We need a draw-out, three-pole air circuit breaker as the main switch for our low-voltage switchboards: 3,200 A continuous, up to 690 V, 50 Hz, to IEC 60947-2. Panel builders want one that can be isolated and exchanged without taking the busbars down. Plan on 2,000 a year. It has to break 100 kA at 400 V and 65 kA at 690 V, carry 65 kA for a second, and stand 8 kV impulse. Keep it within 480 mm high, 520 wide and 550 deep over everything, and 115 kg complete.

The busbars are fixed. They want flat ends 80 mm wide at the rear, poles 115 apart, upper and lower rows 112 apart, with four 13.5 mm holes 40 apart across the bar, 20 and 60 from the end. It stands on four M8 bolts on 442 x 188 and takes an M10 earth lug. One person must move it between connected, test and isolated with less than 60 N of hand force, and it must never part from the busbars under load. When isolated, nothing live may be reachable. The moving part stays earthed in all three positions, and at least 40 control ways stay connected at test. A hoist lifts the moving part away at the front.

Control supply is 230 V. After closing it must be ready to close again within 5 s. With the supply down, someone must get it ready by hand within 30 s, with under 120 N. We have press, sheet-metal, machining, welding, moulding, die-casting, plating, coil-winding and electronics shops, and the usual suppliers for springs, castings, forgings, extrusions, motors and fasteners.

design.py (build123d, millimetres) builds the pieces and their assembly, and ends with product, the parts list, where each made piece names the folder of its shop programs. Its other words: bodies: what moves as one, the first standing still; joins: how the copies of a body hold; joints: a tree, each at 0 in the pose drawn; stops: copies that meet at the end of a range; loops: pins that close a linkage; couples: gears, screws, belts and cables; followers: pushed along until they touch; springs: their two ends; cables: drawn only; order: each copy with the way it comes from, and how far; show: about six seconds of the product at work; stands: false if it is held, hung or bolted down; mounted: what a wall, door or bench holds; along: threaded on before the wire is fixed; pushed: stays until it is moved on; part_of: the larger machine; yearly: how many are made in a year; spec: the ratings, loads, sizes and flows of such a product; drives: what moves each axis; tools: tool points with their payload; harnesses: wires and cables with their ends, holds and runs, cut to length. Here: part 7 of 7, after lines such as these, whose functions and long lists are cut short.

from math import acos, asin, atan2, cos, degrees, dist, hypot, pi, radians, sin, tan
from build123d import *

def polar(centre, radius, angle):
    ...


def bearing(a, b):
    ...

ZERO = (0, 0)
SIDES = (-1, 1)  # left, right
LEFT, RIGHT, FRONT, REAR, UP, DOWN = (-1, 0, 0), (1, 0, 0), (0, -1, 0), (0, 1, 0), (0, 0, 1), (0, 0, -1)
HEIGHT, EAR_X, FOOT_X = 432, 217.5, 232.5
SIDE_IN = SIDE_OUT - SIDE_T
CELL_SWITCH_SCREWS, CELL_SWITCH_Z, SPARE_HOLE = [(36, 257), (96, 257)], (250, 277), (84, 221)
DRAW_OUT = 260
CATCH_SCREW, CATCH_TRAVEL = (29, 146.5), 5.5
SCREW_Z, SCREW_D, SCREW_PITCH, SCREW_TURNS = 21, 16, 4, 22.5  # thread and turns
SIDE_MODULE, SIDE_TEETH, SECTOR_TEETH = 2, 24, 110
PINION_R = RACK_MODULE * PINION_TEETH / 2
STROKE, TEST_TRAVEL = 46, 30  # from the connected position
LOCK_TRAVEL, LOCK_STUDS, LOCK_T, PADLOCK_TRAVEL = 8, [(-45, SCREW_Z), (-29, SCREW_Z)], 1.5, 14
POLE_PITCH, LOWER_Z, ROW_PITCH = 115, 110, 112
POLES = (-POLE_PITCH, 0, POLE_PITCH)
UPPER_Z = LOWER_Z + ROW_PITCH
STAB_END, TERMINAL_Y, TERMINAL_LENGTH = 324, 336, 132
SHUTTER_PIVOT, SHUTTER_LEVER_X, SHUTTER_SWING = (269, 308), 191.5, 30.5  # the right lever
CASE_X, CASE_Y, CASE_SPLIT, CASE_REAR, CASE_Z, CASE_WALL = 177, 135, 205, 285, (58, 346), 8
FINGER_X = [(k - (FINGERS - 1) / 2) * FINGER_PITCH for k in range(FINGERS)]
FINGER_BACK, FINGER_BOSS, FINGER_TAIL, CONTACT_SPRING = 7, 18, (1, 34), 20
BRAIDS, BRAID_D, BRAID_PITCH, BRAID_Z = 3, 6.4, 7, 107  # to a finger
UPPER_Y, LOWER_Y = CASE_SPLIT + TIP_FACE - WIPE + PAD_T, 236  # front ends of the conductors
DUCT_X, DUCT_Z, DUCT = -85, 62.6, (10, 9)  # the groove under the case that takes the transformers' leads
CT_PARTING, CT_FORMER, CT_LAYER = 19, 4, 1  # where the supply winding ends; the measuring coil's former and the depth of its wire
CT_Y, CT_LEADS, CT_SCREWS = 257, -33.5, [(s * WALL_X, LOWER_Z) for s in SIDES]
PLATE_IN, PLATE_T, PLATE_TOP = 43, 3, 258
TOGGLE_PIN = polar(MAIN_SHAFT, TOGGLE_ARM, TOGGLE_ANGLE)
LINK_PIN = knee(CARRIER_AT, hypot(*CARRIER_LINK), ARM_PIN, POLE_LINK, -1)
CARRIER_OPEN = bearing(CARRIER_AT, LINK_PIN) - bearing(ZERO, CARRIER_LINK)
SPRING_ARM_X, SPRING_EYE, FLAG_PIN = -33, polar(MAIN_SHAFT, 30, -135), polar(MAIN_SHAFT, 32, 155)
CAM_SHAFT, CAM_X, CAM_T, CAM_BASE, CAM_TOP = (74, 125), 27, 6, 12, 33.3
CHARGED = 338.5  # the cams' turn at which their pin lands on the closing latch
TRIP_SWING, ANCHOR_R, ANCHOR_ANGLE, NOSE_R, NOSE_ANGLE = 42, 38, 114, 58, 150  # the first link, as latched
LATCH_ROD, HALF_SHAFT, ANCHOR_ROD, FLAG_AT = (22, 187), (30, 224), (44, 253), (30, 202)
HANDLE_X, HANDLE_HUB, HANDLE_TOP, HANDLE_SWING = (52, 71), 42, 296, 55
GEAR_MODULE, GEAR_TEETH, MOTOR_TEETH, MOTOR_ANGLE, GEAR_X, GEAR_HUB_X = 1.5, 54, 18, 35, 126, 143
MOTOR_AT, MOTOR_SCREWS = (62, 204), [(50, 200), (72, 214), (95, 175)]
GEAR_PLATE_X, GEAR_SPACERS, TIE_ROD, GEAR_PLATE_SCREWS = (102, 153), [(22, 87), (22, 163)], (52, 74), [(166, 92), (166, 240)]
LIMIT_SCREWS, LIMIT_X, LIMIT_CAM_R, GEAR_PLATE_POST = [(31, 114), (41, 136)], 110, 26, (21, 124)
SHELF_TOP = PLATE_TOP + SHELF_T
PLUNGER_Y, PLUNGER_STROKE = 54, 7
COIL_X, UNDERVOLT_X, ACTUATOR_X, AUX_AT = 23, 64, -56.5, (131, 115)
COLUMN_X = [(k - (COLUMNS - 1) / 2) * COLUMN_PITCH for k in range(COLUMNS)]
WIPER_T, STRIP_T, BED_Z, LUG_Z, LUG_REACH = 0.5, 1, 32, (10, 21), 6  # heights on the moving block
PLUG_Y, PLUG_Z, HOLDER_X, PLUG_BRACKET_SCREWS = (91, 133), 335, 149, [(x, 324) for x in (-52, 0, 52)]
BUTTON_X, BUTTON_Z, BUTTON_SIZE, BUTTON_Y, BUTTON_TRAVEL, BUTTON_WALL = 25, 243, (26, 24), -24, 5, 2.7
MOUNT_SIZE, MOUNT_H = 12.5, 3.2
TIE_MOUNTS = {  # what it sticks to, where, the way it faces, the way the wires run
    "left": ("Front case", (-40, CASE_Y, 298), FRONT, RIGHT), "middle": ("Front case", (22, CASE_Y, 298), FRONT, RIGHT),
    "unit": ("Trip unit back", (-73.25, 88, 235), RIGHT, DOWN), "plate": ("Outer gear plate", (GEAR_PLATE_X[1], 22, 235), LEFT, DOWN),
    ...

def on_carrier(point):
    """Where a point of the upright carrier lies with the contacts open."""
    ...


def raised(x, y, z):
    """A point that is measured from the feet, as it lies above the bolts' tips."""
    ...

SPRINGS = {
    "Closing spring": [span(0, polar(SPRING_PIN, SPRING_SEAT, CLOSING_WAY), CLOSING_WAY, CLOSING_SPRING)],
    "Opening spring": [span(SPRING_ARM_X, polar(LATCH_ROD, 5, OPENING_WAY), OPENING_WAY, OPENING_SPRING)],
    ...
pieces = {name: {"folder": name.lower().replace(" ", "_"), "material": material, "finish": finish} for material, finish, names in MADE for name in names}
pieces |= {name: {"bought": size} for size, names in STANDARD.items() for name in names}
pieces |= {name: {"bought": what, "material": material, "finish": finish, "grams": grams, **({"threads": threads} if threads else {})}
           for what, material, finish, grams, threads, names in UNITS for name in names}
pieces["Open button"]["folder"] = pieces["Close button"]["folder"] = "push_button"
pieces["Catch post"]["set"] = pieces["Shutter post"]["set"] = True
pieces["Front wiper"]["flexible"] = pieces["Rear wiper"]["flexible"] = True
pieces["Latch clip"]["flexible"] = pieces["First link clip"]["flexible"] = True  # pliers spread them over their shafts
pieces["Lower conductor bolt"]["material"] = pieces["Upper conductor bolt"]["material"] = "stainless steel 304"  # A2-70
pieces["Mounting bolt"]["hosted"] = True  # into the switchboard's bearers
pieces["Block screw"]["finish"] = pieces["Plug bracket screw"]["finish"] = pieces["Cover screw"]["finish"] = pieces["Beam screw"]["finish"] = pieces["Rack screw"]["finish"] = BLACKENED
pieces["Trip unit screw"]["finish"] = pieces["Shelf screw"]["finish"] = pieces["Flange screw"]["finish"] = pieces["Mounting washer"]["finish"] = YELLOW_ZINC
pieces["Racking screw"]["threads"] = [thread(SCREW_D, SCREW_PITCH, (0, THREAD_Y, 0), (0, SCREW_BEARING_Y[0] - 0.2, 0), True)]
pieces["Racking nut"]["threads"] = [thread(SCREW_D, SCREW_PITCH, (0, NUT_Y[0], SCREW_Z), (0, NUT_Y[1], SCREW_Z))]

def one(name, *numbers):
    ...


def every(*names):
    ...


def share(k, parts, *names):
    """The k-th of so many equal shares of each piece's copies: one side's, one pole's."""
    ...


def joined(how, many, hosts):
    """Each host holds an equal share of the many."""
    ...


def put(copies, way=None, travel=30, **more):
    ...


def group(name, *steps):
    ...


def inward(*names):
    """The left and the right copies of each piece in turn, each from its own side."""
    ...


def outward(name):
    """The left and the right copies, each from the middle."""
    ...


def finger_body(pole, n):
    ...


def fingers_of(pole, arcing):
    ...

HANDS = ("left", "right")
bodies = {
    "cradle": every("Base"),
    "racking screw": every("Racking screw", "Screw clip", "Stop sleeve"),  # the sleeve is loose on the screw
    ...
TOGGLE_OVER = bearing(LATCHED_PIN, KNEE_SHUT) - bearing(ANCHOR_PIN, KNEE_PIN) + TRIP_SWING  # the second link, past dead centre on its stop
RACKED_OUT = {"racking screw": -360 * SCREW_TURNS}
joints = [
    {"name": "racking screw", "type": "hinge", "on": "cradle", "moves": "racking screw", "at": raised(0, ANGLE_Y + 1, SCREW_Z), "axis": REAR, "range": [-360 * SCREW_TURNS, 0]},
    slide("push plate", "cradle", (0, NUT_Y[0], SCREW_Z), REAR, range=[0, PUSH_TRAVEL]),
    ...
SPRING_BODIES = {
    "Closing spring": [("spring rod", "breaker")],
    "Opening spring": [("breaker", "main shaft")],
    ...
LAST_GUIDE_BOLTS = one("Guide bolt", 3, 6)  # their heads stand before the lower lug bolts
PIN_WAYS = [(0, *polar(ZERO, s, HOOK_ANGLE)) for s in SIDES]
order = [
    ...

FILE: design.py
    *[group(f"{hand} shutter lever", put(share(k, 2, "Shutter lever")), put(share(k, 2, "Shutter pin"), (RIGHT, LEFT)[k])) for k, hand in enumerate(HANDS)],
    group("beam", put("Front beam"), put("Padlock plate", REAR, 40)),
    group("top", put("Top cover"), *outward("Top nut"), put("Block nut", REAR), put("Arc shield", DOWN), put("Side barrier", DOWN, 50), put("Shield rivet", UP), put("Shield screw", UP), put("Shield nut", DOWN)),
    group("crank", put("Crank arm"), put("Crank grip", FRONT), put("Crank shank", REAR), put("Crank pin", UP)),
    group("base", put("Base"), put("Base seat", DOWN), *outward("Foot nut"), put("Base nut", DOWN)),
    put("@base"), put("Screw bearing", UP), put("Screw bearing bolt", UP, 40), put("Pointer rod", path=[(0, -12, 0), (0, 0, 40)]), put("@nut", path=[(-12, 0, 0), (0, 0, 40)]),
    put("Interlock track", UP), put("Track screw", UP), put("Front angle", FRONT, 60), put("Base washer", UP), put("Base screw", UP), put("Stop sleeve", UP), put("Racking screw", FRONT, 180), put("Screw clip", LEFT),
    put("@left side", UP, 60), put("@right side", UP, 60), put("Side gear", PIN_WAYS[0], 70), put("Rack pinion", UP, 430), put("Cross shaft", LEFT, 430),
    put(one("Gear pin", 1, 3), PIN_WAYS[0], 50), put(one("Gear pin", 2), PIN_WAYS[1], 430), put("Push plate", UP), put("Rack", UP), put("Rack screw", UP), put("Rack keeper", UP, 60), put("Keeper screw", UP, 60),
    put("Left foot", LEFT), put("Right foot", RIGHT), *inward("Foot washer", "Foot lock washer", "Foot screw", "Bonding screw"),
    put("Earth bolt", path=[(75, 0, 0), (0, 0, 430)]), put(one("Earth washer", 1), LEFT), put(one("Earth washer", 2), LEFT), put("Earth lock washer", LEFT), put("Earth nut", LEFT),
    put("@rear frame", REAR, 100), put("Lug washer", FRONT), put("Lug lock washer", FRONT), put("Lug bolt", FRONT, 35),
    put(LAST_GUIDE_BOLTS[:1], LEFT), put(LAST_GUIDE_BOLTS[1:], RIGHT), *inward("Frame washer", "Frame lock washer", "Frame bolt", "Frame screw washer", "Frame screw lock washer", "Frame screw"),
    *outward("Shutter spacer"), *[put(f"@{hand} shutter lever", path=[(0, *polar(ZERO, -30, SHUTTER_SWING)), (-60 * s, 0, 0), (0, 0, 200)]) for s, hand in zip(SIDES, HANDS)],
    *outward("Shutter stud"), *inward("Shutter washer", "Shutter lock washer", "Shutter nut"), *outward("Earth contact"), *outward("Earth contact washer"), *outward("Earth contact screw"),
    put("Pointer", FRONT, 40), put("Pointer screw", UP), put("Lock slide", FRONT, 40), put("Friction washer", FRONT), put("Lock spring", FRONT), put("Lock stud", FRONT), put("Lock knob", FRONT),
    put("@beam", FRONT, 50, aside={copy: (LOCK_TRAVEL, 0, 0) for copy in bodies["screw lock"]}), put("Beam screw", FRONT, 50),
    put("@top", UP, 90), *inward("Top washer", "Top lock washer", "Top screw"), put("@fixed block", FRONT, 140), put("Terminal hood", FRONT, 70), put("Block screw", FRONT, 80),
    put("@drawer", FRONT, 350, aside={hook: (0, 0, -18) for hook in every("Hook plate")}),  # the hooks are wound down to take the drive pins
    put("Stop block", FRONT, 50), *inward("Stop bolt", "Catch washer", "Catch lock washer", "Catch screw"), put("@crank", FRONT, 230), put("Mounting washer", UP), put("Mounting bolt", UP),
]


# ---- Wiring
def pins(on, by, places, out, middle=None, **more):
    """Wire ends at the places of their pins."""
    middle = middle or [sum(place[k] for place in places.values()) / len(places) for k in range(3)]
    return {"on": on, "by": by, "at": raised(*middle), "out": out, "pins": {pin: raised(*place) for pin, place in places.items()}, **more}


def lugs(first, last):
    """The moving block's solder lugs, by their terminals' numbers."""
    tips = {str(n): (COLUMN_X[(n - 1) // 2], PLUG_Y[0] - LUG_REACH, PLUG_Z + LUG_Z[(n - 1) % 2]) for n in range(first, last + 1)}
    column = (first + last) // 4
    return pins(f"Lower strip-{column + 1}", "solder", tips, FRONT, tips[str(2 * column + 1)])


def lead(on, at, out, row=RIGHT):
    return {"on": on, "by": "lead", "at": raised(*at), "out": out, "row": row}


def socket(reference, board="Trip board-1", **more):
    return {"board": board, "ref": reference, **more}


def tied(mount, bundle):
    _, at, out, along = TIE_MOUNTS[mount]
    return {"tie": f"Tie mount-{list(TIE_MOUNTS).index(mount) + 1}", "at": raised(*(Vector(at) + Vector(out) * (MOUNT_H + bundle / 2))), "along": along}


def breakout(at, along):
    return {"at": raised(*at), "along": along}


LUG_GROUPS = {"unit lugs": (1, 9), "neutral lugs": (25, 26), "coil lugs": (27, 36), "signal lugs": (37, 47)}
LUG = {n: f"{name}.{n}" for name, (first, last) in LUG_GROUPS.items() for n in range(first, last + 1)}
RED_WIRE, BLACK_WIRE = "0.5 mm2 red", "0.5 mm2 black"

harnesses = [
    {"name": "Transformers", "after": "@trip unit back",
     "ends": {"unit": socket("J4", fitted_in_place=True),
              **{f"ct{k + 1}": pins(f"Transformer winding-{k + 1}", "solder", {str(n + 1): (x + 4 * s, CT_Y + CT_PARTING, LOWER_Z + CT_LEADS) for n, s in enumerate(SIDES)}, REAR) for k, x in enumerate(POLES)},
              **{f"coil{k + 1}": pins(f"Measuring coil-{k + 1}", "solder", {str(n + 1): (x + 1.5 * s, CASE_REAR - 3, LOWER_Z + CT_LEADS + 1) for n, s in enumerate(SIDES)}, REAR) for k, x in enumerate(POLES)}},
     "holds": {"pole 1": tied("pole 1", 5), "pole 2": tied("pole 2", 3.6), "pole 3": tied("pole 3", 3.6), "mechanism": tied("mechanism", 7),
               **{f"tap {k + 1}": breakout((x + 13 * way[0], CASE_REAR + 6, 68), way) for k, (x, way) in enumerate(zip(POLES, (RIGHT, LEFT, LEFT)))},
               "duct": breakout((DUCT_X, CASE_REAR - 4, DUCT_Z), FRONT),
               **{name: {"by": "glue", "on": f"{name.title()} case-1", "at": raised(DUCT_X, y, DUCT_Z), "along": FRONT} for name, y in (("rear", 240), ("front", 165))}},  # beads of silicone
     "runs": [*([f"{end}{k + 1}", length, f"tap {k + 1}"] for k in range(3) for end, length in (("ct", 28), ("coil", 22))),
              ["tap 1", 26, "duct"], ["tap 3", 17, "pole 3", 57, "pole 2", 44, "tap 2", 26, "pole 1", 55, "duct"],
              {"via": ["duct", 41.5, "rear", 75.5, "front", 150, raised(DUCT_X, CASE_Y, DUCT_Z), raised(DUCT_X + 3, 120, 90), raised(-70, 122, 145), "mechanism"], "cover": "white sleeve"},
              ["mechanism", 44, "unit"]],
     "wires": [[f"{coil.upper()}{k + 1}{end}", f"{coil}{k + 1}.{n}", f"unit.{first + 4 * k + n}", f"0.25 mm2 silicone {colour}", amps]
               for coil, first, amps, colours in (("ct", 0, 1, ("red", "black")), ("coil", 2, 0.01, ("white", "blue"))) for k in range(3) for n, end, colour in zip((1, 2), "AB", colours)]},
    {"name": "Actuator", "after": "@trip unit back",
     "ends": {"coil": lead("Trip actuator-1", (ACTUATOR_X, PLUNGER_Y + 22, PLATE_TOP - 14), REAR), "unit": socket("J3")},
     "runs": [["coil", 72, raised(-60, 84, 230), raised(-62, 76, 202), "unit"]],
     "wires": [["+24V", "coil.1", "unit.1", "0.25 mm2 red", 0.2], ["PULL", "coil.2", "unit.2", "0.25 mm2 black", 0.2]]},
    {"name": "Display", "after": "@trip unit back",
     "ends": {"unit": socket("J6"), "display": socket("J1", "Display board-1")},
     "runs": [{"via": ["unit", 145, raised(-111, 45, 168), raised(-122, 28, 185), raised(-118, 28, 238), "display"], "cover": "ties"}],
     "wires": [[net, f"unit.{n + 1}", f"display.{n + 1}", f"AWG26 {colour}", 0.1]
               for n, (net, colour) in enumerate(zip(("+5V", "GND", "DIN", "CLK", "LOAD", "KEYS"), ("red", "black", "white", "yellow", "green", "blue")))]},
    {"name": "Control", "after": "@trip unit back",
     "ends": {**{name: lugs(*numbers) for name, numbers in LUG_GROUPS.items()}, "supply": socket("J1"), "fault": socket("J2"), "neutral": socket("J5"),
              "shunt": lead("Shunt coil-1", (-COIL_X, PLUNGER_Y + 28, 280), REAR), "closer": lead("Closing coil-1", (COIL_X, PLUNGER_Y + 28, 280), REAR),
              "undervolt": lead("Undervoltage release-1", (UNDERVOLT_X, PLUNGER_Y + 26, 268), REAR),
              "changeovers": lead("Auxiliary switch-1", (AUX_AT[0] - 32, AUX_AT[1], 298), LEFT, UP),
              **{f"{hand} screws": pins("Auxiliary switch-1", "fork M3", {str(k + 1): (AUX_AT[0] + x, AUX_AT[1] - 24, SHELF_TOP + 11 + 16 * k) for k in range(3)}, out, row=FRONT)
                 for hand, x, out in zip(HANDS, (-22, 14), (LEFT, RIGHT))},
              "motor": lead("Motor case-1", (83, MOTOR_AT[0] - 20, MOTOR_AT[1]), FRONT),
              "limit": pins("Limit switch-1", "solder", {pin: (LIMIT_X, 31 + 5 * k, CAM_SHAFT[1] + 14) for k, pin in enumerate(("COM", "NO", "NC"))}, UP)},
     "holds": {"left": tied("left", 4.4), "middle": tied("middle", 5.4), "unit": tied("unit", 3), "plate": tied("plate", 4.4),
               "spacer": {"tie": "Gear spacer-2", "at": raised(128, *polar(GEAR_SPACERS[1], 7.5, 135)), "along": LEFT},
               "left fan": breakout((-70, 64, 345), RIGHT), "left drop": breakout((-53, 88, 316), (0, 0.6, -0.8)), "sockets": breakout((-80, 50, 355), LEFT),
               "shunt tap": breakout((0, 128, 298), RIGHT), "coil tap": breakout((58, 115, 298), RIGHT), "right fan": breakout((58, 66, 330), (0, 0.6, -0.8)),
               "right drop": breakout((146, 64, 318), RIGHT), "motor tap": breakout((143, 18, 190), DOWN)},
     "runs": [["unit lugs", 40, "left fan", 45, "left drop", 55, "left", 41, "shunt tap", 22, "middle", 41, "coil tap", 42, "changeovers"],
              ["left fan", 55, raised(-52, 56, 350), "sockets", 84, "supply"], ["sockets", 58, "fault"],
              ["neutral lugs", 80, "left drop", 90, raised(-56, 90, 285), raised(-69.5, 88, 260), "unit", 72, raised(-62, 80, 190), "neutral"],
              ["shunt", 60, "shunt tap"], ["closer", 60, "coil tap"], ["undervolt", 55, "coil tap"], ["left screws", 55, "coil tap"],
              ["coil lugs", 44, "right fan"], ["signal lugs", 49, "right fan"], {"via": ["right fan", 65, "coil tap"], "cover": "white ties"},
              ["right fan", 95, "right drop", 65, raised(172, 74, 305), "right screws"],
              {"via": ["right drop", 105, raised(150, 35, 290), raised(148, 21, 260), "plate", 46, "motor tap", 30, "spacer", 48, "limit"], "cover": "white sleeve"},
              {"via": ["motor", 76, raised(100, 26, 202), "motor tap"], "cover": "white sleeve"}],
     "wires": [
         ["L", LUG[1], "supply.3", RED_WIRE, 0.05], ["N", LUG[2], "supply.1", RED_WIRE, 0.05],
         *[[net, LUG[n], f"fault.{pin}", BLACK_WIRE, 1] for net, n, pin in (("FAULT_NC", 3, 5), ("FAULT_COM", 4, 1), ("FAULT_NO", 5, 3))],
         *[[f"STATE{n}", LUG[n], f"{HANDS[n % 2]} screws.{n // 2 - 2}", BLACK_WIRE, 1] for n in range(6, 10)],
         ["CT4A", LUG[25], "neutral.1", "0.25 mm2 black", 1], ["CT4B", LUG[26], "neutral.3", "0.25 mm2 black", 1],
         ["UV_L", LUG[27], "undervolt.1", RED_WIRE, 0.05], ["UV_N", LUG[28], "undervolt.2", RED_WIRE, 0.05],
         ["SHUNT_N", LUG[29], "shunt.1", BLACK_WIRE, 0.2], ["SHUNT", "shunt.2", "left screws.3", RED_WIRE, 0.2], ["SHUNT_L", "right screws.3", LUG[30], BLACK_WIRE, 0.2],  # an auxiliary contact cuts the coil off
         ["CLOSER_N", LUG[31], "closer.1", BLACK_WIRE, 0.2], ["CLOSER_L", LUG[32], "closer.2", RED_WIRE, 0.2],  # fed directly, so that its anti-pump circuit gives one pulse to a command
         ["CHARGED", LUG[33], "limit.NC", BLACK_WIRE, 0.1], ["MOTOR_L", LUG[34], "limit.COM", BLACK_WIRE, 0.5],
         ["MOTOR", "limit.NO", "motor.1", RED_WIRE, 0.5], ["MOTOR_N", "motor.2", LUG[35], RED_WIRE, 0.5],  # the cam holds the switch pressed until the spring is charged
         *[[f"AUX{n}", LUG[n], f"changeovers.{n - 35}", BLACK_WIRE, 1] for n in range(36, 48)]]},
    {"name": "Position", "after": "@right side",
     "ends": {"switch": lead("Position switch-1", (SIDE_IN - 5.5, 96, CELL_SWITCH_Z[1]), UP, REAR), "panel": {"by": "open", "at": raised(SIDE_IN - 5.5, 335, 348), "out": FRONT}},
     "holds": {"side 1": tied("side 1", 4.4), "side 2": tied("side 2", 4.4)},
     "runs": [["switch", 72, "side 1", 149, "side 2", 56, "panel"]],
     "cables": [{"kind": "2x0.34 grey cable", "d": 4.2, "from": "switch", "to": "panel", "cores": [["CONNECTED_L", "1", "1", "brown", 0.2], ["CONNECTED", "2", "2", "blue", 0.2]]}]},
]

product = {
    "name": "Draw-out air circuit breaker, 3 poles, 3200 A",
    "yearly": 2000,
    "part_of": "low-voltage switchboard",
    "pieces": pieces,
    "bodies": bodies,
    "joins": [
        *joined("snap", every("Grip"), every("Left side", "Right side")),
        *joined("press", every("Guide dowel"), every("Left side", "Right side")), *joined("press", every("Shutter stud"), every("Left side", "Right side")),
        *joined("press", every("Rail stop pin"), every("Rail")), *joined("press", every("Rail post"), every("Rail")),
        *joined("stake", every("Catch post"), every("Left catch", "Right catch")), *joined("stake", every("Shutter post"), every("Shutter")),
        *joined("weld", one("Hook plate", 2, 4), one("Hook plate", 1, 3)), *joined("weld", every("Base seat"), every("Base")), ["Switch striker-1", "Right cheek-1", "weld"],  # spot welds
        *joined("press", every("Gear pin"), every("Cross shaft")),
        *joined("press", every("Crank pin"), every("Crank grip", "Crank shank")),
        *joined("press", every("Gear plate post"), every("Outer gear plate")),
        *joined("press", every("Pointer pin", "Lock knob", "Shutter pin"), every("Racking nut", "Lock slide", "Shutter lever")),
        *joined("press", every("Conductor pin"), 2 * every("Lower conductor", "Upper conductor")),
        *joined("press", every("Foot nut", "Base nut"), every("Base")), *joined("press", every("Top nut", "Block nut"), every("Top cover")),
        *joined("weld", every("Carrying pin"), every("Left cheek", "Right cheek")), *joined("weld", every("Drive pin"), every("Left cheek", "Right cheek")),  # plug welds
        *[join for pad, tip, arcing in (("Fixed contact", "Contact tip", False), ("Arcing contact", "Arcing tip", True))  # resistance brazed
          for join in joined("solder", every(pad), every("Upper conductor")) + joined("solder", every(tip), [copy for k in range(3) for copy in fingers_of(k, arcing)])],
        *joined("press", every("Finger pin"), every("Contact carrier")), *joined("press", every("Carrier pin"), every("Contact carrier")),
        *joined("weld", every("Pole arm", "Spring arm", "Switch cam"), every("Main shaft")), *joined("weld", every("Reset arm", "Reset lever"), every("Reset shaft")),  # fillet welds, in a jig
        *joined("weld", every("Lever stub"), every("Driving lever")),  # a fillet round the shoulder, and a plug weld
        *joined("press", every("Bush"), every("Left mechanism plate", "Right mechanism plate")),
        *joined("press", every("Gear plate bush"), every("Inner gear plate", "Outer gear plate")),
        *joined("press", every("Plate post"), every("Right mechanism plate")),
        *joined("press", every("Limit cam pin", "Charging gear pin"), every("Charging shaft")),
        *joined("press", every("Cam roller pin"), every("Driving lever")),
        *joined("press", 2 * every("Push pin", "Spring pin"), every("Driving lever")),
        *joined("press", 2 * every("Latch pin"), every("Opening latch")),
        *joined("weld", every("Paddle"), every("Release sleeve")),  # projection welds
        *joined("press", every("Sleeve pin"), every("Half shaft")),
        *joined("press", every("Handle stop pin", "Handle post"), every("Charging handle")),
        *joined("press", every("Flag pin", "Trunnion"), every("Spring arm", "Spring seat")), *joined("press", every("Lid pin"), every("Trip unit front")),
        *joined("press", every("Opening buffer", "Mechanism dowel"), every("Front case")),
        *joined("glue", every("Transformer winding"), every("Transformer core")), *joined("overmould", every("Current transformer"), every("Transformer winding")),  # varnished, then cast
        *joined("glue", every("Measuring coil"), every("Coil former")), *joined("overmould", every("Current transformer"), every("Measuring coil")),
        *joined("press", every("Lower strip", "Upper strip"), every("Secondary plug")),
        ["Interlock pin-1", "Interlock slide-1", "press"], ["Interlock foot-1", "Interlock slide-1", "weld"],  # a plug weld
        ["Cam pin-1", "Cam-2", "press"], ["Link post-1", "First link-1", "press"],
        *joined("solder", every("Display", "Clear switch"), every("Display board")),
        *[[copy, f"{host}-1", "glue"] for copy, (host, *_) in zip(every("Tie mount"), TIE_MOUNTS.values())],
        ["Keypad-1", "Trip unit front-1", "glue"],
        *joined("glue", every("Flag lens"), every("Front cover")),
    ],
    "joints": joints,
    "stops": [
        {"joint": "main shaft", "at": 0, "between": ["Contact carrier-2", "Opening buffer-3"]},
        {"joint": "rails", "at": 0, "between": ["Rail-2", "Right lower guide-1"]},
        {"joint": "rails", "at": DRAW_OUT, "between": ["Rail stop pin-2", "Stop block-2"]},
        *[{"joint": "racking", "at": at, "between": ["Carrying pin-3", "Rail-2"]} for at in (0, STROKE)],
        *[{"joint": "handle", "at": at, "between": ["Handle stop pin-1", "Right mechanism plate-1"]} for at in (0, HANDLE_SWING)],
    ],
    "loops": [
        {"between": ["third link", "main shaft"], "at": raised(0, *TOGGLE_PIN), "axis": RIGHT},
        *[{"between": [f"pole link {k + 1}", f"carrier {k + 1}"], "at": raised(x, *LINK_PIN), "axis": RIGHT} for k, x in enumerate(POLES)],
        {"between": ["contact flag", "main shaft"], "type": "slot", "at": raised(1.2 - PLATE_IN, *FLAG_PIN), "axis": RIGHT, "along": (0, *polar(ZERO, 1, bearing(FLAG_AT, FLAG_PIN)))},
    ],
    "couples": [
        {"follows": "push plate", "drive": "racking screw", "ratio": -SCREW_PITCH / 360, "between": ["Racking nut-1", "Racking screw-1"]},
        {"follows": "cross shaft", "drive": "push plate", "ratio": -degrees(1 / PINION_R), "between": ["Rack pinion-1", "Rack-1"]},
        *[{"follows": f"{hand} hook", "drive": "cross shaft", "ratio": -SIDE_TEETH / SECTOR_TEETH, "between": [f"Hook plate-{2 * k + 1}", f"Side gear-{k + 1}"]} for k, hand in enumerate(HANDS)],
        {"follows": "motor", "drive": "charging shaft", "ratio": -GEAR_TEETH / MOTOR_TEETH, "between": ["Motor pinion-1", "Charging gear-1"]},  # the pinion freewheels when the handle charges
    ],
    "followers": [
        {"joint": "racking", "between": ["Drive pin-1", "Hook plate-1"], "pushed": True},
        {"joint": "pointer", "between": ["Pointer rod-1", "Pointer pin-1"], "toward": -1},
        *[{"joint": f"{hand} shutter lever", "between": [f"Shutter pin-{k + 1}", f"{hand.title()} cheek-1"], "toward": -1} for k, hand in enumerate(HANDS)],
        {"joint": "position switch", "between": ["Position switch plunger-1", "Switch striker-1"], "toward": 1},
        {"joint": "shutter", "between": ["Shutter-1", "Shutter lever-1"], "toward": 1},
        {"joint": "driving lever", "between": ["Cam roller-2", "Cam-2"], "toward": -1},
        {"joint": "spring rod", "between": ["Spring rod-1", "Spring pin-1"], "toward": -1},
        {"joint": "charge flag", "between": ["Charge flag-1", "Push pin-1"], "toward": 1},
        {"joint": "holding pawl", "between": ["Pawl-1", "Ratchet-1"], "toward": 1},
        {"joint": "driving pawl", "between": ["Pawl-2", "Driving ratchet-1"], "toward": 1},
        {"joint": "limit switch", "between": ["Limit switch plunger-1", "Limit cam-1"], "toward": 1},
        {"joint": "opening latch", "between": ["Latch roller-1", "First link-1"], "toward": 1},
        {"joint": "closing latch", "between": ["Closing latch-1", "Cam pin-1"], "toward": 1},
        {"joint": "interlock", "between": ["Interlock roller-1", "Interlock track-1"], "toward": -1},
        {"joint": "half shaft", "between": ["Paddle-1", "Open button-1", "Shunt plunger-1", "Interlock pin-1"], "toward": 1},
        {"joint": "closing sleeve", "between": ["Paddle-2", "Close button-1", "Closing plunger-1"], "toward": 1},
        {"joint": "closed pawl", "between": ["Closed pawl-1", "Spring arm-1", "Paddle-2"], "toward": -1},
        {"joint": "tripped pawl", "between": ["Tripped pawl-1", "Paddle-1", "Paddle-2"], "toward": 1},
        {"joint": "reset rocker", "between": ["Reset lever-1", "Trip plunger-1"], "toward": -1},
        {"joint": "reset button", "between": ["Reset button-1", "Reset arm-1"], "toward": -1},
        {"joint": "auxiliary plunger", "between": ["Auxiliary plunger-1", "Switch cam-1"], "toward": 1},
        *[{"joint": f"{name} {k + 1}", "between": [share(k, 3, tip)[0], share(k, 3, pad)[0]], "toward": -1}
          for name, tip, pad in (("fingers", "Contact tip", "Fixed contact"), ("arcing fingers", "Arcing tip", "Arcing contact")) for k in range(3)],
    ],
    # Supplies, all through the secondary block: 230 V 0.5 A to the motor over its limit switch (terminals 33 to 35), 230 V 0.2 A each to the
    # shunt coil (29, 30) and the closing coil (31, 32), 230 V 0.05 A to the undervoltage release (27, 28), 230 V 0.05 A to the trip unit (1, 2),
    # which the three transformers also feed and which pulses the trip actuator with 24 V. The auxiliary switch answers on 36 to 47.
    "cables": [  # three copper braids are welded to each finger's tail and to the lower conductor
        {"d": BRAID_D, "finish": "copper", "through": [[finger_body(k, n), raised(x + u, *on_carrier(polar(FINGER_TAIL, (row + 0.5) * BRAID_PITCH, 0))), (0, *polar(ZERO, 1, CARRIER_OPEN - 90))],
                                                       ["breaker", raised(x + u, LOWER_Y, BRAID_Z + row * BRAID_PITCH), REAR]]}
        for k, x in enumerate(POLES) for n, u in enumerate(FINGER_X) for row in range(BRAIDS)],
    "harnesses": harnesses,
    "springs": [{"copy": copy, "from": [a, raised(*start)], "to": [b, raised(*end)]} for name, ends in SPRINGS.items() for copy, (start, end), (a, b) in zip(every(name), ends, SPRING_BODIES[name])],
    "drives": [
        {"joint": "charging shaft", "by": ["Motor case-1", "Motor pinion-1"], "rated": 17, "peak": 34, "speed": 80, "brake": False},
        {"joint": "shunt plunger", "by": ["Shunt coil-1", "Shunt plunger-1"], "rated": 30, "peak": 45, "speed": 500},
        {"joint": "closing plunger", "by": ["Closing coil-1", "Closing plunger-1"], "rated": 30, "peak": 45, "speed": 500},
        {"joint": "undervoltage plunger", "by": ["Undervoltage release-1", "Undervoltage plunger-1"], "rated": 20, "peak": 25, "speed": 500},
        {"joint": "trip plunger", "by": ["Trip actuator-1", "Trip plunger-1"], "rated": 25, "peak": 35, "speed": 1000},
    ],
    "tools": [{"on": "Terminal-4", "at": raised(0, TERMINAL_Y + TERMINAL_LENGTH - 40, UPPER_Z), "payload_kg": 5}],  # the share of busbar that a terminal carries
    "stands": False,
    "mounted": every("Left foot", "Right foot", "Mounting bolt"),
    "order": order,
    "show": [
        {"move": {"handle": 52, "charging shaft": 52}, "seconds": 0.6},
        {"move": {"handle": 0}, "seconds": 0.4},
        {"move": {"charging shaft": CHARGED}, "seconds": 0.9, "steady": True},
        {"move": {"first link": -TRIP_SWING, "main shaft": 0}, "seconds": 0.2},  # the latch resets
        {"move": {"close button": BUTTON_TRAVEL}, "seconds": 0.2},
        {"move": {"first link": -TRIP_SWING, "second link": TOGGLE_OVER}, "seconds": 0.2},
        {"move": {"first link": -TRIP_SWING, "second link": TOGGLE_OVER, "charging shaft": 360}, "seconds": 0.2},
        {"move": {"close button": 0}, "seconds": 0.3},
        {"move": {"open button": BUTTON_TRAVEL}, "seconds": 0.2},
        {"move": {"first link": -33, "second link": 0}, "seconds": 0.1},  # it trips
        {"move": {"first link": 0, "second link": 0}, "seconds": 0.2},
        {"move": {"open button": 0}, "seconds": 0.2},
        {"move": RACKED_OUT, "seconds": 1.5, "steady": True},
        {"move": {"left catch": CATCH_TRAVEL, "right catch": CATCH_TRAVEL}, "seconds": 0.2},
        {"move": {"rails": DRAW_OUT}, "seconds": 1.2},
    ],
    "spec": {
        "volts": 690, "amps": 3200, "hz": 50, "ka": 100, "bil_kv": 8, "watts_lost": 600, "cooling": "AN", "ip": "IP40",  # 100 kA at 400 V; IP40 at the front, in its compartment
        "grams": 100000,
        "size": [2 * FOOT_X, TERMINAL_Y + TERMINAL_LENGTH - BUTTON_Y, None],
        "mates": [*([copy, "bar end 80"] for copy in every("Terminal")), ["Earth bolt-1", "stud M10"], ["Current transformer-2", "CT window 80"]],
        "swap": {"pull": FRONT, "grip": "Rail-1", "release": "left catch", "live": False, "tools": True},
    },
}
